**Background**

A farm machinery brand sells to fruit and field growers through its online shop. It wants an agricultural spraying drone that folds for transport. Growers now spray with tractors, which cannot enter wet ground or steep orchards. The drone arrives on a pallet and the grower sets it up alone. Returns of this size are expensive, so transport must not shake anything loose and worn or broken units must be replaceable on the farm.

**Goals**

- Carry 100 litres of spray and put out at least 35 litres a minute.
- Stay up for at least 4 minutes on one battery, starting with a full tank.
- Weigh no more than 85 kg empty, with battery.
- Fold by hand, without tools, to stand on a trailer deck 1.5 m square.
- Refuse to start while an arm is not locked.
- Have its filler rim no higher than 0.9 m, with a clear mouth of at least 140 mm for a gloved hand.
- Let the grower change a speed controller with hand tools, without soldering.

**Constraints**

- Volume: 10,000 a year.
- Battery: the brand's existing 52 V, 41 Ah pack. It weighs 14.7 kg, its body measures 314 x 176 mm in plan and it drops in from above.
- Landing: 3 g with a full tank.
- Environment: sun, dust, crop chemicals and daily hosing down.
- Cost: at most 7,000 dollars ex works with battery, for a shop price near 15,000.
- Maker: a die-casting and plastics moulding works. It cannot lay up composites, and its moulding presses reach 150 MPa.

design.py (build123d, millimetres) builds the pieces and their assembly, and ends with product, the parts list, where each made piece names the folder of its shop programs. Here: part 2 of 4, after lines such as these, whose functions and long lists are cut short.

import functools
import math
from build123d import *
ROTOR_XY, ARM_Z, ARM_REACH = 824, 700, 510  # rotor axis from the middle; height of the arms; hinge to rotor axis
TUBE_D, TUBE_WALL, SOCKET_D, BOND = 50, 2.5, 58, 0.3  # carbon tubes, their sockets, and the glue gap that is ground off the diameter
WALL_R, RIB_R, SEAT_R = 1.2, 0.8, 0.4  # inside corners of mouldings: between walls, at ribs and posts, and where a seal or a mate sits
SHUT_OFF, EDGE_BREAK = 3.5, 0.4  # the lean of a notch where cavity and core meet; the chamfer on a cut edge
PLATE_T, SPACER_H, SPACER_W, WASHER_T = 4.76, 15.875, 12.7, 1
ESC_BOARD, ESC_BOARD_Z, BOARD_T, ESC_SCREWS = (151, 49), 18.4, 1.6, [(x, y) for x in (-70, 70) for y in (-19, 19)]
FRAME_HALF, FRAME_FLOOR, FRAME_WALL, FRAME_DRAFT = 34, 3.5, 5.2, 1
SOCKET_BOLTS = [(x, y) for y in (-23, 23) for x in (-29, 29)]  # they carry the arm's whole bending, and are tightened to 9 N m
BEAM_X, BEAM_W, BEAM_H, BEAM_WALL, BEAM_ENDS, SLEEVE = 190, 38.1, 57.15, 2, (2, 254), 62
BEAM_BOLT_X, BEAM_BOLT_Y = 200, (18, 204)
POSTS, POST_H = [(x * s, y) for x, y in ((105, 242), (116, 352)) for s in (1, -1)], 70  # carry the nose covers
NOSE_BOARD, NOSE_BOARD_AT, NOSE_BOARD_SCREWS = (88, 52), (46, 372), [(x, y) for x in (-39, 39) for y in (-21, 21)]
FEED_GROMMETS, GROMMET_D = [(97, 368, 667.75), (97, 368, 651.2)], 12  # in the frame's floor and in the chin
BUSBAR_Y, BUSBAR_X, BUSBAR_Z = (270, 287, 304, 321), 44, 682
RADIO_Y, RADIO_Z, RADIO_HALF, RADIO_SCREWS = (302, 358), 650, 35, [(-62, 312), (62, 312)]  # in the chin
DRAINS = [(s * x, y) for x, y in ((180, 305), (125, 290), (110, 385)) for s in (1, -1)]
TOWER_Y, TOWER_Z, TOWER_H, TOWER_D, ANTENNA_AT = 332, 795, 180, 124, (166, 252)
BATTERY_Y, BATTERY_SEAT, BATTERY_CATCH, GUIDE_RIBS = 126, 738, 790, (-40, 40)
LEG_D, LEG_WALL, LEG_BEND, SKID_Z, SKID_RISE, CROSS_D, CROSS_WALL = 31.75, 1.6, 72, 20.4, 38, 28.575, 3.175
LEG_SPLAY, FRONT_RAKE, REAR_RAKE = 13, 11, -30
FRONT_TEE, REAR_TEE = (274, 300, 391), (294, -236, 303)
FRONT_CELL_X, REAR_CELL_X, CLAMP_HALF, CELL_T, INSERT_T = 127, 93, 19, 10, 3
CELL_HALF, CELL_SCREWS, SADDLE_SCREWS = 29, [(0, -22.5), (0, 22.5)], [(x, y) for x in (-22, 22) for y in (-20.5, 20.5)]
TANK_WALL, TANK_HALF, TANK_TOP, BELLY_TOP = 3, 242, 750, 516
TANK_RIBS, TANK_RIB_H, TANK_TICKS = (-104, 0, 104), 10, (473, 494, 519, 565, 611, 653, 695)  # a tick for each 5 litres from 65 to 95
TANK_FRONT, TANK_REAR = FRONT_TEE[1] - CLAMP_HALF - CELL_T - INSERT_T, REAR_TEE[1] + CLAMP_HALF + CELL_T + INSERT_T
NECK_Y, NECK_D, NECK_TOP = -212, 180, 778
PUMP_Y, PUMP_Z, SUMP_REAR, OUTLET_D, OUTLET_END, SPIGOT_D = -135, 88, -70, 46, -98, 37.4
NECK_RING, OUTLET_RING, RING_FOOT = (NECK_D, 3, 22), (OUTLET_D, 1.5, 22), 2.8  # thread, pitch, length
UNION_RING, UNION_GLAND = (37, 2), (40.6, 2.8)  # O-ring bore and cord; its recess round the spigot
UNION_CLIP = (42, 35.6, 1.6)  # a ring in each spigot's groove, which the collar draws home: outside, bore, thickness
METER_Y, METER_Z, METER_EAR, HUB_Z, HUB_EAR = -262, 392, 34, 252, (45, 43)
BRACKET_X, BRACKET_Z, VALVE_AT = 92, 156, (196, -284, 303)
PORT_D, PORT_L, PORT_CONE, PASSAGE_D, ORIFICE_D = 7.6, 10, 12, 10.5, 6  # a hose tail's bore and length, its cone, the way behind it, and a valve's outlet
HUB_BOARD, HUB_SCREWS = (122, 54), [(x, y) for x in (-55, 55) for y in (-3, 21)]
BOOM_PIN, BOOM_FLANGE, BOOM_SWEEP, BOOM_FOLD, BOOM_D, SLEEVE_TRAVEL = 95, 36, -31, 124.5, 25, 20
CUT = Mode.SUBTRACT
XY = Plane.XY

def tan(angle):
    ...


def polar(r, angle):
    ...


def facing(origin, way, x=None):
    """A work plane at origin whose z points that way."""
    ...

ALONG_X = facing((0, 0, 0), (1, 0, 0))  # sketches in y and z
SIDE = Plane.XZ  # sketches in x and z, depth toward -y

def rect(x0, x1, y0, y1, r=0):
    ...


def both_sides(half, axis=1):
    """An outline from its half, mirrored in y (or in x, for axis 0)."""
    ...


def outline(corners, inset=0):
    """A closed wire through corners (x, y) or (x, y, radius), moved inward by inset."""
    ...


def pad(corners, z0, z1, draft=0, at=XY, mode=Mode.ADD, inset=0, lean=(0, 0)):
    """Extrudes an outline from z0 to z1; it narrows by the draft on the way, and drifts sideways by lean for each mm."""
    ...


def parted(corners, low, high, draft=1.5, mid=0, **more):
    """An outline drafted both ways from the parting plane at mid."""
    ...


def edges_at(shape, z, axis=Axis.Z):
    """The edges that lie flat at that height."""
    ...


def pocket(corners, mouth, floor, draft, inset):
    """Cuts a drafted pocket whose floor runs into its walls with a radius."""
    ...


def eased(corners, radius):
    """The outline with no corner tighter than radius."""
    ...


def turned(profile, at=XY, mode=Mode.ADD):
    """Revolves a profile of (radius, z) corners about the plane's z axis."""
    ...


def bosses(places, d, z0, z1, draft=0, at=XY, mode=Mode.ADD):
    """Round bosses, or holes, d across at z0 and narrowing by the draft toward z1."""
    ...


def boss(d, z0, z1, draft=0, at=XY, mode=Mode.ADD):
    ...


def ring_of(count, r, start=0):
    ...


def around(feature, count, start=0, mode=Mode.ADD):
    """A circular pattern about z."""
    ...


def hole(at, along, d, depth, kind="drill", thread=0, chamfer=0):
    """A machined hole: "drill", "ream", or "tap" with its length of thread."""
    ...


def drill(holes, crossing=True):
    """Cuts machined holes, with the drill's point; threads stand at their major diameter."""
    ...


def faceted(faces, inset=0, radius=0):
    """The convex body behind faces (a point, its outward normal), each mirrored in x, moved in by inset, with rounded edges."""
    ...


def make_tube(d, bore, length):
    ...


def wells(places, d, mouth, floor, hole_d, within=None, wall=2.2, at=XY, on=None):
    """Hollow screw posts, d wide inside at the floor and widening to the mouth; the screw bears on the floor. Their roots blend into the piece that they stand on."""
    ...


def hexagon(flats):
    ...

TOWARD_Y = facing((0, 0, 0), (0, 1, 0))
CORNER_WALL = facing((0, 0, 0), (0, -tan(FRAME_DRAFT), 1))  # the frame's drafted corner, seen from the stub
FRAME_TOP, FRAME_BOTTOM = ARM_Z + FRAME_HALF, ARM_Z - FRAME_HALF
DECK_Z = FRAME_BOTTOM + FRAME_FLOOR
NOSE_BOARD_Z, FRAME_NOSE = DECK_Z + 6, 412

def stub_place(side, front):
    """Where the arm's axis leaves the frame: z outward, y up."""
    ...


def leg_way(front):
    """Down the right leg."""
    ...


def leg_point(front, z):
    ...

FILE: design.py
def leg_bolts(front):
    """The first one also passes through the side beam."""
    top, out = leg_point(front, FRAME_BOTTOM), 1 if front else -1
    return [(BEAM_BOLT_X, BEAM_BOLT_Y[front]), (top.X - 51, top.Y + out * 24), (top.X - 56, top.Y - out * 6)]


RADAR_WALL = facing((0, FRAME_NOSE - 2 * FRAME_HALF * tan(FRAME_DRAFT), FRAME_BOTTOM), (0, 1, -tan(FRAME_DRAFT)), (-1, 0, 0))
RADAR_SCREWS, SOCKET_SCREWS = [(-32, 44), (32, 44)], [(-40, 244), (40, 244)]
RADIO_GROMMET = (-FEED_GROMMETS[0][0], *FEED_GROMMETS[0][1:])
BOARD_POSTS = [(s * NOSE_BOARD_AT[0] + x, NOSE_BOARD_AT[1] + y) for s in (-1, 1) for x, y in NOSE_BOARD_SCREWS]


def frame_holes(front):
    holes = []
    for side in (1, -1):
        wall = Plane(stub_place(side, front) * CORNER_WALL.location)
        holes += [hole(wall.origin, -wall.z_dir, 40, 5), *(hole(wall.from_local_coords((x, y, 0)), -wall.z_dir, 6.6, 6) for x, y in SOCKET_BOLTS)]
        holes += [hole((side * x, y, FRAME_BOTTOM), (0, 0, 1), 6.6, 8) for x, y in leg_bolts(front)]
        holes.append(hole((side * BEAM_BOLT_X, BEAM_BOLT_Y[front], FRAME_TOP), (0, 0, -1), 6.6, 8))
    if front:
        holes += [hole((x, y, FRAME_BOTTOM), (0, 0, 1), d, 5) for places, d in ((POSTS + RADIO_SCREWS, 4.5), (SOCKET_SCREWS + DRAINS, 5.5), ([FEED_GROMMETS[0][:2], RADIO_GROMMET[:2]], GROMMET_D)) for x, y in places]
        holes += [hole((x, y, NOSE_BOARD_Z), (0, 0, -1), 3, 13, "tap", 11) for x, y in BOARD_POSTS]
        holes += [hole(seat.offset(-COVER_WALL - 10).origin, -seat.z_dir, 3, 11, "tap", 9.5) for seat in skirt_seats()]
        holes += [hole(RADAR_WALL.from_local_coords((x, y, 0)), -RADAR_WALL.z_dir, d, 6) for x, y, d in (*((*p, 4.5) for p in RADAR_SCREWS), (0, 42, 18))]
    else:
        holes += [hole((x, y, FRAME_BOTTOM), (0, 0, 1), 4.5, 5) for x, y in (*REAR_POSTS, (0, REAR_POSTS[0][1]))]
    return holes


REAR_POSTS = [(-100, -32), (100, -32)]
FRAME_EDGE, SPAR_Y, WEB_T, ROOM_HALF = BEAM_X - BEAM_W / 2 - 0.4, 334, 4.2, 233.8


def frame_plan(front):
    """The rim of a frame's tray."""
    corner = stub_place(1, front)
    inner, outer = sorted(((corner * Pos(x, 0, FRAME_HALF * tan(FRAME_DRAFT))).position for x in (-45, 45)), key=lambda p: p.X)
    end = BEAM_ENDS[front]
    back, nose = ([(FRAME_EDGE, 222), (FRAME_EDGE, end)], (98, FRAME_NOSE, 10)) if front else ([], (160, -68, 10))
    return both_sides([*back, (outer.X - 6, end, 6), (outer.X, outer.Y, 6), (inner.X, inner.Y, 10), nose], 0)


def beam_pockets(front, reach=SLEEVE + 2, mode=CUT):
    """For the side beams, and beside them between the two gussets of each corner."""
    end, out = BEAM_ENDS[front], -1 if front else 1
    return [pad(rect(s * (BEAM_X + x0), s * (BEAM_X + x1), ARM_Z - BEAM_H / 2, ARM_Z + BEAM_H / 2, 2), -end, -end - out * reach, -0.5, SIDE, mode, inset=-0.2)
            for s in (1, -1) for x0, x1 in ((-BEAM_W / 2, BEAM_W / 2), (24, 70))]


def make_frame(front, cast=False):
    """A die-cast tray across the aircraft: two corners for the arm stubs, two sleeves for the side beams. Its inside is"""
    with BuildPart() as frame:
        plan, end, out = frame_plan(front), BEAM_ENDS[front], -1 if front else 1
        pad(plan, FRAME_TOP, FRAME_BOTTOM, FRAME_DRAFT)
        corner = max(x for x, y, *_ in plan if y == end)
        sleeve = [(BEAM_X - 23.5, -3.5), (corner + 0.5, -3.5), (BEAM_X + 26, SLEEVE), (BEAM_X - 23.5, SLEEVE)]
        for side in (1, -1):
            pad([(side * x, end + out * y, 2) for x, y in sleeve], FRAME_TOP, FRAME_BOTTOM, FRAME_DRAFT)
        room = pad(plan, FRAME_TOP, DECK_Z, FRAME_DRAFT, mode=Mode.PRIVATE, inset=FRAME_WALL)
        add(room & pad(rect(-ROOM_HALF, ROOM_HALF, -100, 500), FRAME_TOP + 1, DECK_Z - 1, FRAME_DRAFT, mode=Mode.PRIVATE), mode=CUT)
        webs = [rect(s * (FRAME_EDGE - 1 - WEB_T), s * (FRAME_EDGE - 1), end + out * 3, end - out * 100) for s in (1, -1)]
        webs += [both_sides([(58, SPAR_Y), (FRAME_EDGE - 3, SPAR_Y - 4), (FRAME_EDGE - 3, SPAR_Y - 4 + WEB_T), (58, SPAR_Y + WEB_T)], 0)] * front
        inside = pad(plan, FRAME_TOP, DECK_Z - 1, FRAME_DRAFT, mode=Mode.PRIVATE, inset=1)
        add([inside & pad(web, FRAME_TOP, FRAME_BOTTOM, -0.6, mode=Mode.PRIVATE) for web in webs])  # lead the arms' bending into the beams and across the aircraft
        beam_pockets(front)
        add(beam_windows(front), mode=CUT)
        if front:
            add(cable_windows(), mode=CUT)
            bosses(BOARD_POSTS, 5.8, NOSE_BOARD_Z, DECK_Z - 1, -3)
        if not cast:
            drill(frame_holes(front), crossing=False)
    return frame.part


def cable_windows():
    return [pad(rect(288, 312, ARM_Z - 19, ARM_Z + 17, 10), s * 160, s * 300, -0.6, ALONG_X, Mode.PRIVATE) for s in (1, -1)]


def beam_windows(front):
    end, out = BEAM_ENDS[front], -1 if front else 1
    return [pad(rect(s * BEAM_X - 16.5, s * BEAM_X + 16.5, ARM_Z - 20, ARM_Z + 20, 6), -end - out, -end + out * 7, 2, SIDE, Mode.PRIVATE) for s in (1, -1)]


GUIDE_SCREWS = [(BEAM_BOLT_X, BATTERY_Y + y) for y in (-45, 45)]
BEAM_HOLES = [*(hole((BEAM_BOLT_X - BEAM_X, y, BEAM_H / 2), (0, 0, -1), 6.6, BEAM_H + 2) for y in BEAM_BOLT_Y),
              *(hole((x - BEAM_X, y, s * BEAM_H / 2), (0, 0, -s), 2.8, 4) for x, y in GUIDE_SCREWS for s in (1, -1))]


def make_side_beam():
    with BuildPart() as beam:
        section = rect(-BEAM_W / 2, BEAM_W / 2, -BEAM_H / 2, BEAM_H / 2, 3)
        pad(section, -BEAM_ENDS[0], -BEAM_ENDS[1], at=SIDE)
        pad(section, -BEAM_ENDS[0], -BEAM_ENDS[1], at=SIDE, mode=CUT, inset=BEAM_WALL)
        drill(BEAM_HOLES)
    return beam.part


def make_post():
    with BuildPart() as post:
        pad(hexagon(8), 0, POST_H)
        boss(4, 0, 14, mode=CUT)
        boss(4, POST_H, POST_H - 14, mode=CUT)
    return post.part


POST_TOP = DECK_Z + POST_H


def make_rear_cover():
    with BuildPart() as cover:
        pad(frame_plan(False), FRAME_TOP, FRAME_TOP + 1, 1)
        pad(frame_plan(False), FRAME_TOP + 1, POST_TOP + 2.2, 15, inset=tan(1))
        pocket(frame_plan(False), FRAME_TOP, POST_TOP, 15, 2.3)
        bosses(REAR_POSTS, 4.5, POST_TOP, POST_TOP + 3, -2, mode=CUT)
    return cover.part


NOSE_Y, SOCKET_SLOPE = 448, ((0, 264, TOWER_Z), (0, -0.6, 0.8))
NOSE_FACES = [((0, NOSE_Y, FRAME_BOTTOM), (0, 1, 0.03)), ((82, NOSE_Y, FRAME_BOTTOM), (0.68, 0.73, 0.03)), ((200, 0, FRAME_BOTTOM), (1, 0, 0.03)), ((0, 218, FRAME_BOTTOM), (0, -1, 0.03)),
              ((0, 446, 730), (0, 0.82, 0.57)), ((140, 390, 740), (0.5, 0.55, 0.67)), ((74, 0, TOWER_Z), (0.33, 0, 0.94)), ((0, 0, TOWER_Z), (0, 0, 1)), SOCKET_SLOPE, ((0, 0, 600), (0, 0, -1))]
CHIN_FACES = [((0, NOSE_Y, FRAME_BOTTOM), (0, 1, -0.08)), ((82, NOSE_Y, FRAME_BOTTOM), (0.68, 0.73, -0.35)), ((138, 0, FRAME_BOTTOM), (1, 0, -0.1)), ((0, 226, FRAME_BOTTOM), (0, -1, -0.1)),
              ((0, 0, 620), (0, 0, -1)), ((58, 0, 620), (0.38, 0, -0.92)), ((0, 350, 620), (0, -0.22, -1)), ((0, 0, 700), (0, 0, 1))]
RADAR_FACE = both_sides([(50, -38, 4), (74, 0), (44, 56, 4)], 0)
TOWER_SCREWS, COVER_WALL = ring_of(4, 44, 45), 2.4
SOCKET_BODY, SOCKET_OPENING = rect(-58, 58, 229, 260, 4), rect(-60, 60, 226, 262, 4)
CORNER_SEAL, CORNER_SEAL_AT, CORNER_SEAL_T = [(-35, -46), (28, -46), (34, -30), (-24, 39), (-35, 46)], (200, 300), 2  # shuts the tray beside the nose cover


SKIRT_SPACER = (9, 3, 13)


def skirt_seats():
    """Two screws on each side steady the nose cover's skirt."""
    (x, y, z), (nx, ny, nz) = NOSE_FACES[1]
    walls = {s: facing((s * x, y, z), (s * nx, ny, nz), (0, 0, 1)) for s in (1, -1)}
    return [Plane(wall.location * Pos(up, s * 106)) for s, wall in walls.items() for up in (18, 48)]


def skirt_holes():
    return [hole(seat.origin, -seat.z_dir, 3.4, COVER_WALL + 1) for seat in skirt_seats()]


def nose_notches():
    """For the front radar, for the frame with its stubs, and for the battery socket."""
    return [pad(RADAR_FACE, 10, 80, at=facing(RADAR_WALL.origin, (0, 1, 0), (-1, 0, 0)), mode=Mode.PRIVATE, inset=-1),
            pad(both_sides([(260, 180), (260, 490), (172, 490), (172, 340), (120, 300)], 0), FRAME_TOP + 0.8 * CORNER_SEAL_T, 600, -SHUT_OFF, mode=Mode.PRIVATE),
            pad(SOCKET_OPENING, FRAME_TOP + 6, TOWER_Z + 40, -1, mode=Mode.PRIVATE)]


def make_nose_cover(cast=False):
    with BuildPart() as cover:
        pedestals = [(s * ANTENNA_AT[0], ANTENNA_AT[1]) for s in (1, -1)]
        skin = faceted(NOSE_FACES, 0, 7)
        add(skin)
        bosses(pedestals, 52, TOWER_Z, FRAME_TOP + 4, -2)
        fillet(cover.edges(Select.NEW), WALL_R)
        add(faceted(NOSE_FACES, COVER_WALL, 7), mode=CUT)
        bosses(pedestals, 52 - 2 * COVER_WALL, TOWER_Z - COVER_WALL, FRAME_TOP, -2, mode=CUT)
        fillet(edges_at(cover, TOWER_Z - COVER_WALL).filter_by(GeomType.CIRCLE), WALL_R)
        pad(rect(-250, 250, 200, 500), FRAME_BOTTOM, 550, mode=CUT)
        add(nose_notches(), mode=CUT)
        wells(POSTS, 9, TOWER_Z + 1, POST_TOP + 2.2, 4.5, skin, on=cover)
        for places, d in ((pedestals, 10.4), ([(0, TOWER_Y)], 30), ([(x, TOWER_Y + y) for x, y in TOWER_SCREWS], 4.5)):
            bosses(places, d, TOWER_Z - COVER_WALL, TOWER_Z, -2, mode=CUT)
        if not cast:
            drill(skirt_holes())
    return cover.part


def make_chin_cover():
    with BuildPart() as chin:
        skin = faceted(CHIN_FACES, 0, 7)
        add(skin)
        add(faceted(CHIN_FACES, COVER_WALL, 7), mode=CUT)
        pad(rect(-250, 250, 200, 500), FRAME_BOTTOM, 750, mode=CUT)
        add(nose_notches()[0], mode=CUT)
        wells(POSTS, 9, 615, FRAME_BOTTOM - 2.2, 4.5, skin, on=chin)
        wells([FEED_GROMMETS[1][:2]], 18, 615, FEED_GROMMETS[1][2] - COVER_WALL / 2, GROMMET_D, skin, COVER_WALL, on=chin)
        bosses([(-30, 270), (30, 270)], 5, 620 + COVER_WALL, 619, -2, mode=CUT)  # drains
    return chin.part


def make_socket_seal():
    """A sleeve on the battery socket that the nose cover's opening squeezes"""
    with BuildPart() as seal:
        pad(SOCKET_OPENING, SOCKET_TOP - 0.5, 760, 1, inset=-1.4)
        pad(SOCKET_BODY, SOCKET_TOP, 760, mode=CUT)
    return seal.part


SMA_D, SMA_PITCH = 6.35, 0.7  # RP-SMA, 1/4-36


def make_radio():
    with BuildPart() as radio:
        pad(rect(-RADIO_HALF, RADIO_HALF, *RADIO_Y, 5), FRAME_BOTTOM, RADIO_Z - 9)
        (left, y), (right, _) = RADIO_SCREWS
        pad(rect(left - 6, right + 6, y - 6, y + 6, 5), FRAME_BOTTOM, FRAME_BOTTOM - 7)
        boss(SMA_D, -RADIO_HALF - 6, RADIO_HALF + 6, at=aerial_seat(1).offset(-RADIO_HALF))
        bosses(RADIO_SCREWS, 4, FRAME_BOTTOM, FRAME_BOTTOM - 7, mode=CUT)
    return radio.part


def aerial_seat(side):
    return facing((side * RADIO_HALF, RADIO_Y[1] - 22, RADIO_Z), (side, 0, 0))


def make_aerial():
    with BuildPart() as aerial:
        turned([(SMA_D / 2, 0), (5, 0), (5, 14), (3.8, 58, 3), (0, 58), (0, 7), (SMA_D / 2, 7)])
    return aerial.part


def make_grommet(panel, bore=7.6):
    with BuildPart() as grommet:
        r, z = GROMMET_D / 2, panel / 2
        turned([(bore / 2, z + 1.8), (8, z + 1.8, 1), (8, z), (r, z), (r, -z), (r + 0.6, -z), (r - 0.6, -z - 2.5), (bore / 2, -z - 2.5)])
    return grommet.part


def make_front_radar():
    with BuildPart() as radar:
        pad(RADAR_FACE, 0, 39)
        bosses([(-34, -24), (0, -26), (34, -24)], 13, 39, 40.5, 20)  # pilot camera and a stereo pair
        bosses(RADAR_SCREWS, 4, 0, 10, mode=CUT)
    return radar.part


RADAR_H, TOWER_WINDOW = TOWER_H - 4, rect(49.5, 70, -10, 10, 3)


def make_tower_radar():
    with BuildPart() as radar:
        turned([(0, 0), (54, 0), (54, 24), (46, 28), (46, RADAR_H - 16), (52, RADAR_H - 12), (52, RADAR_H), (0, RADAR_H)])
        bosses(TOWER_SCREWS, 4, 0, 10, mode=CUT)
        bosses(TOWER_SCREWS, 3, RADAR_H, RADAR_H - 8, mode=CUT)
        around(pad(TOWER_WINDOW, RADAR_H - 4.5, RADAR_H + 1, mode=Mode.PRIVATE, inset=0.4) & turned(rect(0, 55.2, 0, TOWER_H), mode=Mode.PRIVATE), 4, 45)  # four cameras
    return radar.part


def tower_windows():
    return [Rot(0, 0, 45 + 90 * k) * pad(TOWER_WINDOW, RADAR_H - 5, TOWER_H + 40, -3, mode=Mode.PRIVATE) for k in range(4)]


def make_radome():
    with BuildPart() as radome:
        r, top = TOWER_D / 2, RADAR_H + COVER_WALL
        turned([(r + 3, 0), (r + 2.8, 2.4), (r, 4), (r - 3, top - 20), (r - 3.8, top - 19.5), (r - 4.2, top, 9), (0, top), (0, RADAR_H), (r - 6.4, RADAR_H, 3), (r - 2.3, 0)])
        bosses(TOWER_SCREWS, 3.4, RADAR_H, top, -2, mode=CUT)
        add(tower_windows(), mode=CUT)
    return radome.part


def make_antenna():
    with BuildPart() as antenna:
        turned([(0, -16), (5, -16), (5, 0), (22, 0), (20, 32, 5), (0, 32)])
    return antenna.part


SOCKET_TOP, BLADE_X = 796, range(-42, 43, 12)
BUSBAR_SCREWS = [(x, y) for y in BUSBAR_Y for x in (-BUSBAR_X, 0, BUSBAR_X)]


def make_battery_socket():
    with BuildPart() as socket:
        pad(rect(-58, 58, 229, 260, 4), DECK_Z, SOCKET_TOP)
        pad(rect(-54, 54, 255, 332, 4), DECK_Z, BUSBAR_Z)
        for x in BLADE_X:
            pad(rect(x - 1, x + 1, 236, 253), SOCKET_TOP, SOCKET_TOP + 14)
        for y in (BUSBAR_Y[0] - 17, *BUSBAR_Y):  # each bar and its lugs lie in a channel of their own
            pad(rect(-60, 60, y + 7.6, y + 9.4), BUSBAR_Z - 2, BUSBAR_Z + 16)
        bosses(BUSBAR_SCREWS, 6, BUSBAR_Z, BUSBAR_Z - 12, mode=CUT)
        bosses(SOCKET_SCREWS, 5, DECK_Z, DECK_Z + 12, mode=CUT)
    return socket.part


BUSBAR_OUTLINE, BUSBAR_HOLES = rect(-53, 53, -7.3, 7.3, 3), [((x, 0), 6.4) for x in (-BUSBAR_X, 0, BUSBAR_X)]


def make_busbar():
    with BuildPart() as bar:
        pad(BUSBAR_OUTLINE, 0, PLATE_T)
        bosses([p for p, _ in BUSBAR_HOLES], BUSBAR_HOLES[0][1], 0, PLATE_T, mode=CUT)
    return bar.part


FUSED, FUSE_H = (0, BUSBAR_Y[2]), 18  # the boards' supply is fused where it leaves the bar


def make_terminal_fuse():
    with BuildPart() as fuse:
        pad(hexagon(12), 0, FUSE_H)
        boss(6, 0, -14)
        boss(6, FUSE_H, FUSE_H - 14, mode=CUT)
    return fuse.part


GUIDE_X, GUIDE_TOP = BEAM_X - BEAM_W / 2, ARM_Z + BEAM_H / 2 + 3
GUIDE_RIB, GUIDE_BARB = 18, 7.2


def make_battery():
    with BuildPart() as battery:
        pad(rect(-157, 157, -88, 88, 16), 530, 815)
        pad(rect(-157, 157, -88, 88, 16), 815, 826, 40)
        reach, top = GUIDE_X - 3.2, BATTERY_CATCH - 0.15
        pad(rect(-reach, reach, -56, 56), BATTERY_SEAT, top)
        pad(rect(-66, 66, 70, 138, 8), SOCKET_TOP + 0.5, 824)
        for x in BLADE_X:
            pad(rect(x - 1, x + 1, 235 - BATTERY_Y, 254 - BATTERY_Y), SOCKET_TOP, SOCKET_TOP + 16, mode=CUT)
        pad([(85, 853, 15), (120, 825), (102, 825), (80, 841, 8), (-80, 841, 8), (-102, 825), (-120, 825), (-85, 853, 15)], -13, 13, at=SIDE)
        for side in (1, -1):
            for y in GUIDE_RIBS:
                pad(rect(side * (GUIDE_X - GUIDE_RIB - 0.3), side * 160, y - 1.8, y + 1.8), 520, BATTERY_SEAT, mode=CUT)
            for x in (-110, -40, 40, 110):
                pad(rect(x - 5, x + 5, side * 84, side * 90), 545, 780, mode=CUT)  # cooling channels
    return battery.part


def make_battery_guide(cast=False):
    """Lies over a side beam: x from the beam's inner face, y from the battery's middle. Its shape is"""
    with BuildPart() as guide:
        top = ARM_Z + BEAM_H / 2
        pad(both_sides([(58, 674, 4), (58, BATTERY_SEAT, 3), (16, BATTERY_SEAT, 3), (16, BATTERY_CATCH + 26, 6)], 0), 0, -2.7, 1, ALONG_X)
        pad(rect(-56, 56, top, top + 3.25), 0, 38, 0.55, ALONG_X)
        fillet(edges_at(guide, 0, Axis.X).filter_by_position(Axis.Z, top - 1, top + 4), WALL_R)
        for y in GUIDE_RIBS:
            pad(rect(y - 1.6, y + 1.6, 678, BATTERY_SEAT), -2, -GUIDE_RIB, 0.6, ALONG_X)
            fillet(edges_at(guide, -2.7, Axis.X).filter_by_position(Axis.Y, y - 2, y + 2).filter_by_position(Axis.Z, 680, top), RIB_R)
        for y in (-12, -4, 4, 12):  # a ribbed catch with its lead-in; the two thumbs press both tabs outward as the hands lift the pack
            loft([ALONG_X * Pos(0, 0, x) * Face(outline(rect(y - half, y + half, BATTERY_CATCH, BATTERY_CATCH + high))) for x, half, high in ((-2, 1.6, 17), (-GUIDE_BARB, 1.5, 2))])
        if not cast:
            drill(GUIDE_HOLES)
    return guide.part


GUIDE_HOLES = [hole((x - GUIDE_X, y - BATTERY_Y, ARM_Z + BEAM_H / 2 + 4), (0, 0, -1), 3.8, 6) for x, y in GUIDE_SCREWS]


# ---------------------------------------------------------------- landing gear

LEG_START, LEG_SOCKET_H, LEG_BOLT_AT = 22, 84, 62  # along the leg from the frame's underside


def skid_corners(side=1):
    """The corners of one bent tube: front leg, foot, raised skid, foot, rear leg."""
    front, rear = leg_point(True, SKID_Z), leg_point(False, SKID_Z)
    along = lambda y, rise: front + (rear - front) * ((y - front.Y) / (rear.Y - front.Y)) + Vector(0, 0, rise)
    top = lambda is_front: leg_point(is_front, FRAME_BOTTOM) + leg_way(is_front) * LEG_START
    return [Vector(side * p.X, p.Y, p.Z) for p in (top(True), front, along(218, 0), along(142, SKID_RISE), along(-134, SKID_RISE), along(-210, 0), rear, top(False))]


def skid_bends(side=1):
    """Start, middle and end of each bend."""
    corners, bends = skid_corners(side), []
    for a, b, c in zip(corners, corners[1:], corners[2:]):
        before, after = (b - a).normalized(), (c - b).normalized()
        half = math.radians(before.get_angle(after)) / 2
        bends.append((b - before * LEG_BEND * math.tan(half), b + (after - before).normalized() * LEG_BEND * (1 / math.cos(half) - 1), b + after * LEG_BEND * math.tan(half)))
    return bends


def leg_plane(front, side=1):
    """On the frame's underside, with z down the leg and x across it, square to the cross tube."""
    top, way = leg_point(front, FRAME_BOTTOM), leg_way(front)
    return facing((side * top.X, top.Y, top.Z), (side * way.X, way.Y, way.Z), (0, -way.Z, way.Y))


def skid_holes(side):
    return [hole(leg_plane(front, side).from_local_coords((LEG_D / 2, 0, LEG_BOLT_AT)), -leg_plane(front, side).x_dir, 6.2, LEG_D + 2) for front in (True, False)]


def make_skid(side):
    with BuildPart() as skid:
        corners, bends = skid_corners(side), skid_bends(side)
        with BuildLine() as path:
            for start, end in zip([corners[0], *(b[2] for b in bends)], [*(b[0] for b in bends), corners[-1]]):
                Line(start, end)
            for bend in bends:
                ThreePointArc(*bend)
        with BuildSketch(facing(corners[0], corners[1] - corners[0])):
            Circle(LEG_D / 2)
            Circle(LEG_D / 2 - LEG_WALL, mode=CUT)
        sweep(path=path.wire())
        drill(skid_holes(side))
    return skid.part


def leg_flange(front, side):
    """The frame's underside, seen from a leg socket."""
    return Plane(leg_plane(front, side).location.inverse() * Pos(0, 0, FRAME_BOTTOM) * Rot(180, 0, 0))


LEG_SOCKET_HOLES = [hole((0, 0, LEG_SOCKET_H), (0, 0, -1), 32, LEG_SOCKET_H - LEG_START), hole((22, 0, LEG_BOLT_AT), (-1, 0, 0), 6.2, 44)]
LEG_SOCKET_D = 38.6


def leg_socket_plan(front, side):
    top, out, (beam, near, far) = leg_point(front, FRAME_BOTTOM), 1 if front else -1, leg_bolts(front)
    corners = [(beam[0] - 10, beam[1] - out * 11, 6), (beam[0] + 14, beam[1] - out * 11, 6), (top.X + 26, top.Y - out * 8, 10), (top.X + 26, top.Y + out * 32, 18), (near[0] - 10, near[1] + out * 11, 8), (far[0] - 15, far[1] - out * 5, 8)]
    return [(side * x, -y, r) for x, y, r in corners]


def make_leg_socket(front, side, cast=False):
    with BuildPart() as socket:
        flange = leg_flange(front, side)
        lean = tuple(axis.Z / flange.z_dir.Z for axis in (flange.x_dir, flange.y_dir))
        boss(LEG_SOCKET_D, LEG_SOCKET_H, -20, -0.7)
        split(bisect_by=flange.offset(1))
        pad(leg_socket_plan(front, side), 0, 5, 3, flange, lean=lean)
        boss(31.4, -20, LEG_SOCKET_H, 0.6, mode=CUT)
        if not cast:
            drill(leg_socket_holes(front, side))
    return socket.part


def leg_socket_holes(front, side):
    flange = leg_flange(front, side)
    return [*LEG_SOCKET_HOLES, *(hole(flange.from_local_coords((side * x, -y, 0)), flange.z_dir, 6.6, 7) for x, y in leg_bolts(front))]


TEE_LEG = facing((0, 0, 0), (*polar(1, 90 + LEG_SPLAY), 0))  # in a tee x runs outward along the cross tube and y up the leg's plane
TEE_GAP, TEE_BOSS, TEE_END = 0.4, 9, -69
TEE_SCREWS = [*(tuple(TEE_LEG.from_local_coords((x, 0, z)))[:2] for x, z in ((22, 36), (-22, 36), (-22, -36))), (-58, 20.5), (-58, -20.5)]
FLANGE_D, FLANGE_SCREW_R = 84, 34


def clamp_holes(places, hand, cap):
    """A cap's holes are clear, those of the other half tapped."""
    return [hole((x, y, 0), (0, 0, hand), 5.5, 11) if cap else hole((x, y, 0), (0, 0, hand), 5, 13, "tap", 11) for x, y in places]

def tee_holes(hand, rear, cap):
    flange = [hole((BOOM_FLANGE, *polar(FLANGE_SCREW_R, hand * angle)), (-1, 0, 0), 6, 10.5, "tap", 8.5) for angle in (90 + REAR_RAKE, 90 - REAR_RAKE)]
    return clamp_holes(TEE_SCREWS, hand, cap) + (flange if rear else [])


def make_tee_half(hand, rear, cap, cast=False):
    """Half of the clamp that joins a leg and a cross tube; hand 1 lies on +z. The rear ones carry the boom's flange."""
    with BuildPart() as half:
        turned([(0, -46), (LEG_D / 2 + 3.2, -45), (LEG_D / 2 + 3.2, 45), (0, 46)], TEE_LEG)
        boss(CROSS_D + 6.4, TEE_END - 1, 0, at=ALONG_X)
        split(bisect_by=facing((TEE_END, 0, 0), (1, 0, -hand * tan(0.8))))
        pad([(-65, 22, 3), (-46, 21, 10), (-26, 40), (0, 0), (-10, -42), (-44, -20, 10), (-65, -22, 3)], 0, hand * 3.6, 3)
        bosses(TEE_SCREWS, 11.6, 0, hand * TEE_BOSS, 2)
        if rear:
            add(turned(rect(0, FLANGE_D / 2, 20, BOOM_FLANGE), ALONG_X, Mode.PRIVATE).split(facing((BOOM_FLANGE - 6.4, 0, 0), (1, 0, -hand * tan(0.8)))))
            pad([(0, 30), (32, 30), (32, -38), (12, -38)], 0, hand * 3.6, 3)
            for y in (-14, 14):
                pad(rect(0, 32, y - 1.7, y + 1.7), 0, hand * 17, 1.5)
        split(bisect_by=facing((0, 0, hand * TEE_GAP), (0, 0, hand)))
        boss(LEG_D, -50, 50, at=TEE_LEG, mode=CUT)
        boss(CROSS_D, TEE_END - 2, 0, at=ALONG_X, mode=CUT)
        bosses(TEE_SCREWS, 3.2, 0, hand * TEE_BOSS, -2, mode=CUT)
        bosses(TEE_SCREWS, 10, hand * TEE_BOSS, hand * 20, -3, mode=CUT)
        if not cast:
            drill(tee_holes(hand, rear, cap))
    return half.part


def cross_length(front):
    return 2 * ((FRONT_TEE if front else REAR_TEE)[0] - 24)


FOOT_SCREWS, FOOT_HALF = [(62, -7), (16, 28)], 20


def foot_groove(hand, d=LEG_D):
    with BuildPart(mode=Mode.PRIVATE) as groove:
        with BuildLine() as path:
            Line((-60, 0), (0, 0))
            JernArc((0, 0), (1, 0), LEG_BEND, 150)
        with BuildSketch(facing((-60, 0, 0), (1, 0, 0), (0, 0, -hand))):
            Circle(d / 2)
        sweep(path=path.wire())
    return groove.part


def make_foot_pad(hand):
    """Half of a foot: x runs along the skid into the bend, y toward the bend's centre."""
    with BuildPart() as foot:
        pad([(-6, -21, 4), (78, -21, 12), (86, 24, 4), (30, 50, 6), (-6, 40, 6)], 0, hand * FOOT_HALF, 15)
        add(foot_groove(hand), mode=CUT)
        bosses(FOOT_SCREWS, 5.4, 0, hand * 30, mode=CUT)
        bosses(FOOT_SCREWS, 13, hand * TEE_BOSS, hand * 30, -1, mode=CUT)
    return foot.part


BOOM_REST = (54, LEG_D + BOND, 30)  # outside, bore, length


def make_tank_clamp(cap, cast=False):
    """The saddle that holds a load cell to a cross tube, or its cap."""
    with BuildPart() as clamp:
        turned([(0, -29.5), (CROSS_D / 2 + 2.8, -29), (CROSS_D / 2 + 2.8, 29), (0, 29.5)], ALONG_X)
        pad(rect(-28.4, 28.4, -CELL_HALF - 1, CELL_HALF + 1, 6), 0, 3.8, 2)
        bosses(SADDLE_SCREWS, 11.6, 0, TEE_BOSS, 2)
        if cap:
            bosses(CELL_SCREWS, 9.6, 0, 4, -2, mode=CUT)
            for x in (-10.5, 10.5):  # hoop ribs
                turned([(0, x - 2), (CROSS_D / 2 + 4.4, x - 1.2), (CROSS_D / 2 + 4.4, x + 1.2), (0, x + 2)], ALONG_X)
        else:
            pad(rect(-5.6, 5.6, -28.2, 28.2, 5), 0, CLAMP_HALF, 1)
            bosses(CELL_SCREWS, 5.3, 0, CLAMP_HALF, -1, mode=CUT)
            for side in (1, -1):
                pad(rect(-3, 3, side * 11.5, side * 17.6, 2), CLAMP_HALF, 12.6, 3, mode=CUT)
        split(bisect_by=XY.offset(TEE_GAP))
        boss(CROSS_D, -32, 32, at=ALONG_X, mode=CUT)
        bosses(SADDLE_SCREWS, 3.2, 0, TEE_BOSS, -2, mode=CUT)
        if not cast:
            drill(clamp_holes(SADDLE_SCREWS, 1, cap))
    return clamp.part


def make_load_cell():
    with BuildPart() as cell:
        pad(rect(-20, 20, -CELL_HALF, CELL_HALF, 5), 0, CELL_T)
        boss(8, 0, -10)
        bosses(CELL_SCREWS, 5, CELL_T, 0, mode=CUT)
    return cell.part


def make_hung_unit(wide, high, deep, drop, out, lamps):
    """A lamp or radar under a cross tube, on its own band clamp: z points away from the tank, y up."""
    with BuildPart() as unit:
        boss(CROSS_D + 6, -13, 13, at=ALONG_X)
        pad([(-8, 4), (2, 14), (high / 2 - drop - 1, out + 18), (high / 2 - drop - 8, out + 2)], -4, 4, at=ALONG_X)
        pad(rect(-wide / 2, wide / 2, -drop - high / 2, high / 2 - drop, 7), out, out + deep)
        if lamps:
            bosses([(x, y - drop) for x in range(-28, 29, 14) for y in (-8, 8)], 11, out + deep, out + deep - 3, 40, mode=CUT)
        else:
            for y in range(-12, 13, 4):  # cooling ribs
                pad(rect(6 - wide / 2, 0, y - drop - 0.8, y - drop + 0.8), out + deep, out + deep + 1)
        pad(rect(-13, 13, CROSS_D / 2 + 1, CROSS_D / 2 + 11, 3), -3, 3)  # the band's lug and its screws
        bosses([(x, CROSS_D / 2 + 7) for x in (-7, 7)], 6, 3, 6)
        boss(CROSS_D, -14, 14, at=ALONG_X, mode=CUT)
    return unit.part


# ---------------------------------------------------------------- tank and pumps

# Each body of the tank: its edge radius, and its faces as a point and an outward normal
TANK_BELLY = (42, [((TANK_HALF, -160, 0), (1, 0.02, 0)), ((0, TANK_FRONT, 0), (0, 1, 0)), ((0, TANK_REAR, 0), (0, -1, 0)), ((0, 0, BELLY_TOP), (0, 0.03, 1)), ((0, TANK_FRONT, 222), (0, 0.13, -1)),
                   ((110, -54, 172), (0.34, 0.1, -1)), ((110, -54, 172), (0.34, -0.015, -1)), ((0, -54, 180), (0, -0.015, -1)), ((TANK_HALF, -160, 385), (1, 0.02, 0.2))])
TANK_TOWER = (36, [((236, NECK_Y, 0), (1, -0.02, 0)), ((236, NECK_Y, 0), (1, 0.25, 0)), ((0, -76, 0), (0, 1, 0)), ((0, -372, 0), (0, -1, 0)), ((234, -280, 0), (0.6, -0.8, 0)), ((214, -112, 0), (0.7, 0.7, 0)),
                   ((0, NECK_Y, TANK_TOP), (0, 0.03, 1)), ((0, NECK_Y, TANK_TOP), (0, -0.03, 1)), ((0, -240, 332), (0, -0.78, -0.63)), ((0, TANK_REAR, 335), (0, -0.03, -1))])
TANK_SUMP = (16, [((124, -50, 150), (1, 0.1, -0.6)), ((0, SUMP_REAR, 0), (0, -1, 0)), ((0, 60, 130), (0, 1, -1.2)), ((0, -50, 122), (0, 0.05, -1)), ((0, 0, 260), (0, 0, 1))])
TANK_SPOUT = (8, [((39, -54, 56), (1, 0.1, -0.05)), ((0, -51, 0), (0, -1, 0)), ((0, -20, 56), (0, 1, -0.5)), ((0, -54, 52), (0, 0.05, -1)), ((0, 0, 170), (0, 0, 1))])
TANK_RECESSES = [(radius, [((half, floor, 0), (1, 0.09, 0)), ((0, floor, 0), (0, 1, 0)), ((0, floor, top), (0, 0.09, 1)), ((0, -500, 0), (0, -1, 0)), ((0, 0, 200), (0, 0, -1))])
                 for radius, half, floor, top in ((12, 56, METER_Y, 585), (16, 128, -294, 514))]  # for the flow meter and its hoses
# Ribs under the battery, a recess in the front and pockets in the back stiffen the flat walls
TANK_RIB = (14, [((43, 0, 0), (1, 0.02, 0)), ((0, 204, 0), (0, 1, 0)), ((0, -150, 0), (0, -1, 0)), ((0, 0, BELLY_TOP + TANK_RIB_H), (0, 0.03, 1)), ((0, 0, 450), (0, 0, -1))])
TANK_FRONT_RECESS = (24, [((66, 0, 0), (1, 0, 0)), ((0, TANK_FRONT - 11, 0), (0, -1, 0)), ((0, 400, 0), (0, 1, 0)), ((0, 0, 316), (0, 0, -1)), ((0, 0, 600), (0, 0, 1))])
TANK_POCKET = (16, [((36, 0, 0), (1, 0, 0)), ((0, TANK_REAR + 11, 0), (0, 1, 0)), ((0, -300, 0), (0, -1, 0)), ((0, 0, 226), (0, 0, -1)), ((0, 0, 274), (0, 0, 1))])
OUTLET = facing((0, OUTLET_END, PUMP_Z), (0, -1, 0))
# Threaded bosses: where each sits on the wall, and the way it faces along y
TANK_INSERTS = [((s * x, y, z), way) for x, y, z, way in ((FRONT_CELL_X, TANK_FRONT, FRONT_TEE[2], 1), (REAR_CELL_X, TANK_REAR, REAR_TEE[2], -1), (METER_EAR, METER_Y, METER_Z, -1),
                                                        (HUB_EAR[0], TANK_FRONT, HUB_Z + HUB_EAR[1], 1), (BRACKET_X, SUMP_REAR, BRACKET_Z, -1)) for s in (1, -1)]
TANK_HOLES = [hole((0, NECK_Y, NECK_TOP - NECK_RING[2]), (0, 0, -1), NECK_D - 2 * TANK_WALL + 1, 9), hole(OUTLET.offset(-OUTLET_RING[2]).origin, (0, 1, 0), OUTLET_D - 2 * TANK_WALL, 4),
              *(hole(at, (0, -way, 0), 14, 5) for at, way in TANK_INSERTS)]


def blended(body, radius):
    """The body with all its creases rounded."""
    sides = {}
    for face in body.faces():
        for edge in face.edges():
            sides.setdefault(edge, []).append(face)
    return body.solid().fillet(radius, [e for e, (a, *b) in sides.items() if b and a.normal_at(e @ 0.5).dot(b[0].normal_at(e @ 0.5)) < 0.9995])


def tank_body(inset=0):
    with BuildPart() as body:
        for radius, faces in (TANK_BELLY, TANK_TOWER, TANK_SUMP):
            add(faceted(faces, inset, radius))
        add([Pos(x, 0, 0) * faceted(TANK_RIB[1], inset, TANK_RIB[0]) for x in TANK_RIBS])
        add(blended(body.part, 6 + inset), mode=Mode.REPLACE)
        deep, wide = (faceted(faces, -inset, radius) for radius, faces in TANK_RECESSES)
        add(blended(deep + wide, 12 - inset), mode=CUT)
        add([Pos(x, 0, 0) * faceted(faces, -inset, radius) for (radius, faces), places in ((TANK_FRONT_RECESS, [0]), (TANK_POCKET, TANK_RIBS)) for x in places], mode=CUT)
        add(blended(body.part, 7 - inset), mode=Mode.REPLACE)
        bosses([(0, NECK_Y)], NECK_D - 2 * inset, TANK_TOP - 20, NECK_TOP)
        add(faceted(TANK_SPOUT[1], inset, TANK_SPOUT[0]))
        boss(OUTLET_D - 2 * inset, 0, -60, at=OUTLET)
        add(blended(body.part, 2 + inset), mode=Mode.REPLACE)
        bosses([(0, NECK_Y)], NECK_D + 20, NECK_TOP - NECK_RING[2] + inset, NECK_TOP + 1, mode=CUT)
        boss(OUTLET_D + 20, 1, -OUTLET_RING[2] - inset, at=OUTLET, mode=CUT)
        if not inset:
            corner = facing(*TANK_TOWER[1][4])
            add([pad(rect(-74, -48, z - 1.6, z + 1.6), -0.2, 0.6, 45, corner, Mode.PRIVATE) for z in TANK_TICKS])
    return body.part


def make_weld_ring(d, pitch, length, cast=False):
    """A threaded ring that is welded onto a stub of the tank, in place of a moulded thread"""
    with BuildPart() as ring:
        r, lip = d / 2, d / 2 - TANK_WALL - 0.2
        seat = [(r + 0.05, length)] if cast else [(r, RING_FOOT), (r, length - pitch / 3), (r - pitch / 3, length)]
        land = [(CAP_GASKET[1] / 2 - 1, length), (CAP_GASKET[1] / 2 - 0.9, length - 3), (lip - 1.4, length - 3, 1)] if d == NECK_D else [(lip - 0.6, length)]
        turned([(lip - 1.05, -2.5), (lip, -2.5), (lip, 0), (r + 0.3, 0), (r + 0.3, RING_FOOT), *seat, *land])
        if d == OUTLET_D:
            boss(UNION_GLAND[0], length, length - UNION_GLAND[1], 0.6, mode=CUT)
    return ring.part


def make_tank():
    with BuildPart() as tank:
        add(tank_body())
        add(tank_body(TANK_WALL), mode=CUT)
        drill(TANK_HOLES, crossing=False)
    return tank.part


def make_tank_insert(flange, thread_d):
    with BuildPart() as insert:
        boss(flange, 0, INSERT_T)
        boss(14, 0, -12)
        boss(thread_d, INSERT_T, -9, mode=CUT)
    return insert.part


CAP_GASKET, CAP_SKIRT, CAP_BOSS, LID_D = (NECK_D - 2.6, NECK_D - 16, 6), -24, 29, 46  # the gasket is wider than its bore, and stays in the cap
CAP_GAP = 0.8 * CAP_GASKET[2]
VENTS, VENT_D, VENT_SEAT = [polar(62, angle) for angle in (30, 90, 150)], 18, -5
TETHER_R, TETHER_ANGLE = 66, 200


def nut_bore(d, pitch, mouth, run_out, lead_in, cast):
    """A bore from z = 0 to its mouth, threaded but for run-out and lead-in; as moulded it has stock and draft."""
    minor = d / 2 - 0.54 * pitch
    return [(minor - 0.4, 0), (minor - 0.1, mouth)] if cast else [(minor, 0), (minor, -run_out), (d / 2, -run_out), (d / 2, mouth + lead_in), (d / 2 + 0.4, mouth + lead_in), (d / 2 + 0.4, mouth)]


CAP_THREAD = (*NECK_RING[:2], CAP_SKIRT, 4.6, 6)


def make_tank_cap(cast=False):
    """z = 0 is the face that presses the gasket."""
    with BuildPart() as cap:
        r = NECK_D / 2
        rim = [(*p, 12) for p in ring_of(18, r + 11)]
        pad(rim, CAP_SKIRT, 0.6, 2)
        pad(rim, 0.6, 2.6, 50, inset=(0.6 - CAP_SKIRT) * tan(2))
        pad(rim, CAP_SKIRT, -1, 2, mode=CUT, inset=2.4)
        boss(2 * r + 2, -2, 0, mode=CUT)
        turned([(r + 2.4, CAP_SKIRT), (r + 2.8, 0), *nut_bore(*CAP_THREAD, cast)])
        eye = XY.rotated((0, 0, 130))
        pad(rect(r + 8.2, r + 19, -8, 8, 3), CAP_SKIRT, CAP_SKIRT + 2.5, 2, eye)  # for a lanyard
        pad(rect(r + 11, r + 16.5, -5.5, 5.5, 2), CAP_SKIRT, CAP_SKIRT + 3, -2, eye, CUT)
        grip = [(*p, 6) for p in ring_of(10, 39)]
        pad(grip, 1, CAP_BOSS, 5)
        pad(grip, 0, CAP_BOSS - 2.5, 5, mode=CUT, inset=2.5)
        boss(LID_D, CAP_BOSS - 2.5, CAP_BOSS, mode=CUT)
        bosses([polar(TETHER_R, TETHER_ANGLE)], 6, 0, 3, mode=CUT)
        bosses(VENTS, VENT_D, 0, 3, mode=CUT)
    return cap.part


def make_cap_lid():
    """A soft plug with a thumb tab and a tether; z = 0 lies on the cap's boss."""
    with BuildPart() as lid:
        pad(both_sides([(29, 29, 28), (-14, 29, 26), (-52, 10, 8)]), 0, 3, 3)
        turned([(LID_D / 2 - 2.2, 0), (LID_D / 2, 0), (LID_D / 2, -2.6), (LID_D / 2 + 0.5, -3.2), (LID_D / 2 - 0.6, -7), (LID_D / 2 - 2, -7)])
        foot = 2.6 - CAP_BOSS
        pad([(27, 2), (52, 2, 10), (60, foot + 2, 1), (73, foot + 2), (73, foot), (58.3, foot, 3), (50.3, 0, 8), (27, 0)], -4, 4, at=SIDE)
        turned([(0, foot), (3, foot), (3, foot - 2.7), (3.5, foot - 3), (2, foot - 6), (0, foot - 6)], facing((TETHER_R, 0, 0), (0, 0, 1)))
        bosses([(TETHER_R, 0)], 2.8, foot + 2, foot - 4, 1, mode=CUT)
        for x in (-44, -38, -32):
            pad(rect(x - 1, x + 1, -8, 8), 2, 4, 10)
    return lid.part


def make_vent_body():
    """Snaps into the cap; air enters by the six holes in its floor. z = 0 lies on the cap."""
    with BuildPart() as body:
        r = VENT_D / 2
        turned([(1.5, VENT_SEAT), (r - 0.4, VENT_SEAT), (r + 0.3, -3), (r, -2.6), (r, 0), (r + 1.5, 0), (r + 1.5, 2.4, 1), (r - 1.6, 2.4), (r - 1.8, VENT_SEAT + 2), (1.5, VENT_SEAT + 2)])
        bosses(ring_of(6, 4.9), 3.6, VENT_SEAT, VENT_SEAT + 2, mode=CUT)
    return body.part


def make_vent():
    """An umbrella under the body's floor: it opens inward as the pumps draw, and shuts against splashes."""
    with BuildPart() as vent:
        turned([(0, -1.6), (3, -1.6), (8.2, -0.5), (8.2, 0), (1.5, 0), (1.5, 2), (2.3, 2.2), (1.4, 6), (0, 6)])
    return vent.part


TEE_RUN, COLLAR_GAP, COLLAR_THREAD = 36, 2.4, (*OUTLET_RING[:2], -15, 2.3, 1.5)


def clip_groove(z, at=XY):
    turned(rect(UNION_CLIP[1] / 2, SPIGOT_D / 2 + 1, z, z + UNION_CLIP[2]), at, CUT)


def tee_cores(mode=CUT):
    r, floor = UNION_GLAND[0] / 2, TEE_RUN - UNION_GLAND[1]
    runs = [turned([(x, s * z, *corner) for x, z, *corner in ((0, 0), (18.6, 0), (18.95, floor), (r - 0.03, floor, SEAT_R), (r, TEE_RUN), (0, TEE_RUN))], ALONG_X, mode) for s in (1, -1)]
    return [*runs, turned([(0, 0), (15.2, 0), (15.8, 54), (0, 54)], TOWARD_Y, mode)]


def make_inlet_tee():
    with BuildPart() as tee:
        boss(OUTLET_D, -TEE_RUN, TEE_RUN, at=ALONG_X)
        boss(SPIGOT_D, 0, 54, at=TOWARD_Y)
        fillet(tee.edges(Select.NEW), WALL_R)
        clip_groove(OUTLET_END - PUMP_Y - UNION_CLIP[2], TOWARD_Y)
        tee_cores()
    return tee.part


def make_collar(cast=False):
    """A union nut; it clamps the spigot's ring on the socket's end, where the ring shuts the O-ring's recess."""
    with BuildPart() as collar:
        turned([(SPIGOT_D / 2 + 0.3, UNION_CLIP[2] - COLLAR_GAP), (20.8, UNION_CLIP[2] - COLLAR_GAP), (20.9, 0), *nut_bore(*COLLAR_THREAD, cast), (25.7, -15), (25.3, 2.6), (SPIGOT_D / 2 + 0.4, 2.6)])
        around(pad(rect(24.5, 27.6, -1.4, 1.4), -15, 2, 1, mode=Mode.PRIVATE), 20)
    return collar.part


def make_strainer():
    with BuildPart() as strainer:
        turned([(15.5, -6), (15.7, 0), (18.4, 0), (18.4, 2), (16.2, 2), (16.2, 4), (12, 40), (0, 40), (0, 38.8), (10.8, 38.8), (14.3, 4), (14.3, -6)])
        around(pad(rect(8, 20, -0.5, 0.5), 8, 36, mode=Mode.PRIVATE), 12, mode=CUT)
    return strainer.part


# A pump's z runs outward from the middle of the tee
VOLUTE_FRONT, VOLUTE_MID, VOLUTE_BACK, CAN_T, SPOUT_Y, SPOUT_END = 50, 61, 74, 2.6, -17, 45
PUMP_SCREWS = ring_of(3, 33.5, 30)
SPOUT_D, SPOUT_SOCKET = 16, 13  # ISO 15494 socket fusion
SPOUT = facing((0, SPOUT_Y, VOLUTE_MID), (1, 0, 0))
# The pressure behind the impeller pushes it toward the inlet: the flange of its carbon bush runs on a ceramic washer, which a flat keeps still
SPINDLE_D, SPIDER_DEPTH, END_PLAY = 4, 5, 0.3
THRUST_D, THRUST_FLAT, THRUST_T, THRUST_Z = 9, 3.8, 1.5, VOLUTE_FRONT + 7
CARBON_D, CARBON_L, CARBON_Z = 7, 8, THRUST_Z + THRUST_T + END_PLAY


def make_volute(cast=False):
    with BuildPart() as volute:
        turned([(0, 22), (SPIGOT_D / 2 - 0.15, 22), (SPIGOT_D / 2 + 0.12, VOLUTE_FRONT, WALL_R), (29.7, VOLUTE_FRONT, 2), (30, VOLUTE_MID), (29.8, VOLUTE_BACK), (0, VOLUTE_BACK)])
        boss(SPOUT_D, 0, SPOUT_END, at=SPOUT)
        bosses(PUMP_SCREWS, 7.8, VOLUTE_MID, VOLUTE_BACK, 0.6)
        turned([(0, VOLUTE_FRONT + 2.5), (25.8, VOLUTE_FRONT + 2.5, WALL_R), (26, VOLUTE_BACK - 1.6), (28.6, VOLUTE_BACK - 1.6, SEAT_R), (28.6, VOLUTE_BACK), (0, VOLUTE_BACK)], mode=CUT)
        turned([(0, 22), (15.8, 22), (15.5, VOLUTE_FRONT, WALL_R), (0, VOLUTE_FRONT)], mode=CUT)
        boss(22, VOLUTE_FRONT, VOLUTE_FRONT + 3, -2, mode=CUT)
        for reach, z in ((12, VOLUTE_FRONT + 2.5), (16.5, VOLUTE_FRONT - SPIDER_DEPTH)):
            around(pad(rect(-0.5, reach, -1.1, 1.1), VOLUTE_FRONT, z, 2, mode=Mode.PRIVATE), 3)
        boss(THRUST_D + 2.6, VOLUTE_FRONT, THRUST_Z + 1, 1)
        seat = turned(rect(0, THRUST_D / 2 + 0.1, THRUST_Z, THRUST_Z + THRUST_T), mode=Mode.PRIVATE)
        add(seat.split(ALONG_X.offset(THRUST_FLAT + 0.1), Keep.BOTTOM), mode=CUT)
        boss(SPINDLE_D - 0.03, VOLUTE_FRONT + 2, THRUST_Z, mode=CUT)  # a light press: the spindle is trapped between this seat and the can's
        boss(11, SPOUT_END, 4, 0.6, SPOUT, CUT)
        bosses(PUMP_SCREWS, 2.8, VOLUTE_BACK, VOLUTE_MID, 0.5, mode=CUT)
        if not cast:
            clip_groove(TEE_RUN)
    return volute.part


def make_thrust_washer():
    with BuildPart() as washer:
        add(make_tube(THRUST_D, SPINDLE_D + 0.1, THRUST_T))
        split(bisect_by=ALONG_X.offset(THRUST_FLAT), keep=Keep.BOTTOM)
    return washer.part


def make_impeller_bush():
    with BuildPart() as bush:
        bore, r = SPINDLE_D / 2 + 0.04, CARBON_D / 2
        turned([(bore, 0), (THRUST_D / 2, 0), (THRUST_D / 2, THRUST_T), (r, THRUST_T), (r, CARBON_L - 0.4), (r - 0.4, CARBON_L), (bore, CARBON_L)])
    return bush.part


IMPELLER_NOSE = CARBON_Z + THRUST_T
IMPELLER_HOLES = [hole((0, 0, 91), (0, 0, -1), SPINDLE_D + 0.2, 32), hole((0, 0, IMPELLER_NOSE), (0, 0, 1), CARBON_D + 0.1, CARBON_L - THRUST_T + 0.2)]


def make_impeller(cast=False):
    with BuildPart() as impeller:
        turned([(1.7, IMPELLER_NOSE), (5.2, IMPELLER_NOSE), (5.4, 66), (23, 66), (23, 68), (5.1, 68), (4.85, 91), (1.9, 91), (1.55, 66)])
        around(pad([(9, -1), (16, -3, 8), (20, -9.5), (21.3, -8), (17.3, -1.4, 10), (9, 1)], 66.5, 54, 1.2, mode=Mode.PRIVATE), 6)
        if not cast:
            drill(IMPELLER_HOLES)
    return impeller.part


def make_pump_can():
    with BuildPart() as can:
        z = VOLUTE_BACK
        turned([(15.9, z), (23.9, z, RIB_R), (24, z - 3.5), (25.7, z - 3.5), (25.8, z, SEAT_R), (29.8, z), (29.7, z + CAN_T), (17.3, z + CAN_T, WALL_R),
                (17, 99, WALL_R + 1.4), (0, 99), (0, 97.2), (2.02, 97.2), (2.1, 91.3), (4.2, 91.3), (4.3, 97, RIB_R), (15.6, 97, WALL_R)])
        bosses(PUMP_SCREWS, 9, z, z + CAN_T, 1)
        bosses(PUMP_SCREWS, 3.8, z, z + CAN_T, -1, mode=CUT)
    return can.part


PUMP_MOTOR_D, PUMP_END = 50, 136


def make_pump_motor():
    with BuildPart() as motor:
        z, r = VOLUTE_BACK + CAN_T, PUMP_MOTOR_D / 2
        turned([(22.8, z), (29.5, z), (29.5, z + 3), (r, z + 3), (r, 116), (30, 120), (30, 126), (26, 127), (25, PUMP_END), (0, PUMP_END), (0, 122), (4.05, 122), (4.05, 104), (22.8, 104)])
        bosses(PUMP_SCREWS, 9, z, z + 3)
        bosses(ring_of(6, 26.5), 6, 126, 130)  # screws of the end cap
        bosses(PUMP_SCREWS, 3.8, z, z + 3, mode=CUT)
    return motor.part


def make_pump_rotor():
    with BuildPart() as rotor:
        turned([(17.9, 79), (22.2, 79), (22.2, 103.9), (4, 103.9), (4, 121.9), (0, 121.9), (0, 100.5), (17.9, 100.5)])
    return rotor.part


BRACKET_REACH, BRACKET_RISE = SUMP_REAR - INSERT_T - PUMP_Y, BRACKET_Z - PUMP_Z
BRACKET_HOLES = [hole((BRACKET_REACH + 1, BRACKET_RISE, 0), (-1, 0, 0), 6.6, 6)]


def make_pump_bracket(cast=False):
    """A clip round the pump's motor, on a strut to the sump: x forward, y up."""
    with BuildPart() as bracket:
        r, strut = PUMP_MOTOR_D / 2, [(4, 22), (22, 4), (BRACKET_REACH, BRACKET_RISE - 34), (BRACKET_REACH, BRACKET_RISE - 10)]
        parted(strut, -8, 8, 0.5)
        parted(rect(BRACKET_REACH - 3.4, BRACKET_REACH, BRACKET_RISE - 14, BRACKET_RISE + 9), -8, 8, 0.5)
        turned([(0, -8), (r + 3 - 8 * tan(0.5), -8), (r + 3, 0), (r + 3 - 8 * tan(0.5), 8), (0, 8)])
        fillet(bracket.edges(Select.NEW).filter_by_position(Axis.Z, -7, 7), WALL_R)
        for side in (1, -1):
            pocket(eased([polar(r + 3, 68), polar(r + 3, 16), *strut[2:]], 4.2), side * 8, side * 1.3, 1, 2.6)
        for side in (1, -1):
            boss(2 * r, 0, side * 8, -0.5, mode=CUT)
        parted([(0, 0), (-40, 22), (-40, -40), (16, -40)], -8, 8, -0.5, mode=CUT)
        if not cast:
            drill(BRACKET_HOLES)
    return bracket.part


def hose_port(mouth, depth):
    """A passage that is narrow only in its hose tail; the plane's z points out of it."""
    tail, wide = PORT_D / 2, PASSAGE_D / 2
    turned([(0, 0), (tail, 0), (tail, -PORT_L), (wide, -PORT_L - PORT_CONE), (wide, -depth), (0, -depth)], mouth, CUT)


def make_elbow():
    with BuildPart() as elbow:
        side = facing((0, 0, 9), (1, 0, 0))
        boss(21, -SPOUT_SOCKET, 19)
        boss(18, 0, 30, at=side)
        pad(hexagon(20), 16, 28, at=side)
        boss(SPOUT_D, -SPOUT_SOCKET, 0, mode=CUT)
        boss(11, 0, 15, mode=CUT)
        hose_port(side.offset(30), 30)
    return elbow.part


METER_PORTS = [((s * 13, y, z), way) for y, z, way in ((-56, 14, -1), (52, 41, 1)) for s in (1, -1)]


def make_flow_meter():
    with BuildPart() as meter:
        pad(rect(-27, 27, -32, 28, 5), 0, 53)
        pad(rect(-24, 24, -29, 25, 4), 53, 55, 30)  # lid
        pad(rect(-METER_EAR - 8, METER_EAR + 8, -9, 9, 4), 0, 3)
        bosses([(-METER_EAR, 0), (METER_EAR, 0)], 6.6, 0, 3, mode=CUT)
        for at, way in METER_PORTS:
            boss(19, 0, -26, at=facing(at, (0, way, 0)))
            hose_port(facing(at, (0, way, 0)), 58)
        bosses([(-13, -2), (13, -2)], 11, 8, 47, mode=CUT)
    return meter.part


VALVE_OUTLETS = [Vector(0.6, -0.3, 0.74), Vector(0.6, -0.45, -0.66)]  # to the inner atomizer, to the outer one
VALVE_FORK, VALVE_INLET = 26, -34


def make_valve(side):
    with BuildPart() as valve:
        tube = facing((0, REAR_TEE[1] - VALVE_AT[1], 0), (1, 0, 0))
        ports = [facing((side * VALVE_FORK, 0, 0), (side * w.X, w.Y, w.Z)) for w in VALVE_OUTLETS]
        turned([(0, VALVE_INLET), (10, VALVE_INLET), (10, -12), (15, -12), (15, 12), (11, 12), (11, VALVE_FORK + 8), (0, VALVE_FORK + 8)], facing((0, 0, 0), (side, 0, 0)))
        pad(rect(-9, 9, 0, 36), -11, 11)
        add([Rot(30 * k + 15, 0, 0) * pad(rect(14, 16.5, -1.2, 1.2), -10, 10, at=ALONG_X, mode=Mode.PRIVATE) for k in range(12)])
        boss(CROSS_D + 6, -8, 8, at=tube)
        for port in ports:
            boss(15, 0, 32, at=port)
            pad(rect(-11, 11, -1.5, 1.5, 1), 21, 31, at=port)  # wings of the hose nut
        boss(CROSS_D, -10, 10, at=tube, mode=CUT)
        hose_port(facing((side * VALVE_INLET, 0, 0), (-side, 0, 0)), VALVE_FORK + 3 - VALVE_INLET)
        for port in ports:
            boss(7, 20, 32, at=port, mode=CUT)
            boss(ORIFICE_D, 0, 20, at=port, mode=CUT)  # an orifice and a check valve in each outlet share the flow evenly and stop the siphon
    return valve.part


HUB_OUTLINE, HUB_BOARD_Z = rect(-66, 66, -32, 32, 7), 9


def make_hub_base():
    with BuildPart() as base:
        ears = [(s * HUB_EAR[0], HUB_EAR[1]) for s in (1, -1)]
        pad(HUB_OUTLINE, 0, 3, 1)
        for x, y in ears:
            pad(rect(x - 10, x + 10, 20, y + 10, 8), 0, 3, 1)
        bosses(HUB_SCREWS, 6.6, 2, HUB_BOARD_Z, 1)
        bosses(HUB_SCREWS, 2.3, HUB_BOARD_Z, 1.2, 0.5, mode=CUT)
        bosses(ears, 6.6, 0, 3, -1, mode=CUT)
    return base.part


def hub_notch(mode=CUT):
    """The plugs face down."""
    return pad(both_sides([(58, 2), (57, 24, 2)], 0), 28, 70, at=SIDE, mode=mode)


def make_hub_lid():
    with BuildPart() as lid:
        skin = pad(HUB_OUTLINE, 3, 30, 2)
        pocket(HUB_OUTLINE, 3, 27.8, 2, 2.2)
        wells(HUB_SCREWS, 6.2, 31, HUB_BOARD_Z + BOARD_T + 1.8, 3.2, skin, 1.8, on=lid)
        hub_notch()
    return lid.part


# ---------------------------------------------------------------- booms and atomizers

BOOM_BACK, TONGUE_HALF, TONGUE_W, BOOM_CHEEK = BOOM_FLANGE - BOOM_PIN, 16.4, 11, 22
BOOM_OPEN = XY.rotated((0, 0, BOOM_SWEEP))
BOOM_BASE_HOLES = [hole((0, 0, BOOM_CHEEK), (0, 0, -1), 8.1, 2 * BOOM_CHEEK + 3, "ream"), *(hole((BOOM_BACK, s * FLANGE_SCREW_R, 0), (1, 0, 0), 6.6, 8) for s in (1, -1))]


def boom_gap(reach=50):
    """The room between the cheeks, less the lips on their noses that stop the open boom."""
    room = pad(rect(BOOM_BACK + 6.2, 60, -TONGUE_HALF - 0.3, TONGUE_HALF + 0.3, 1), -45, reach, -0.6, TOWARD_Y, Mode.PRIVATE)
    return room - [pad([(20, -TONGUE_W + 0.1), (90, -TONGUE_W - 0.6), (90, -90), (66, -90)], s * 12, s * 20, -2, BOOM_OPEN, Mode.PRIVATE) for s in (1, -1)]
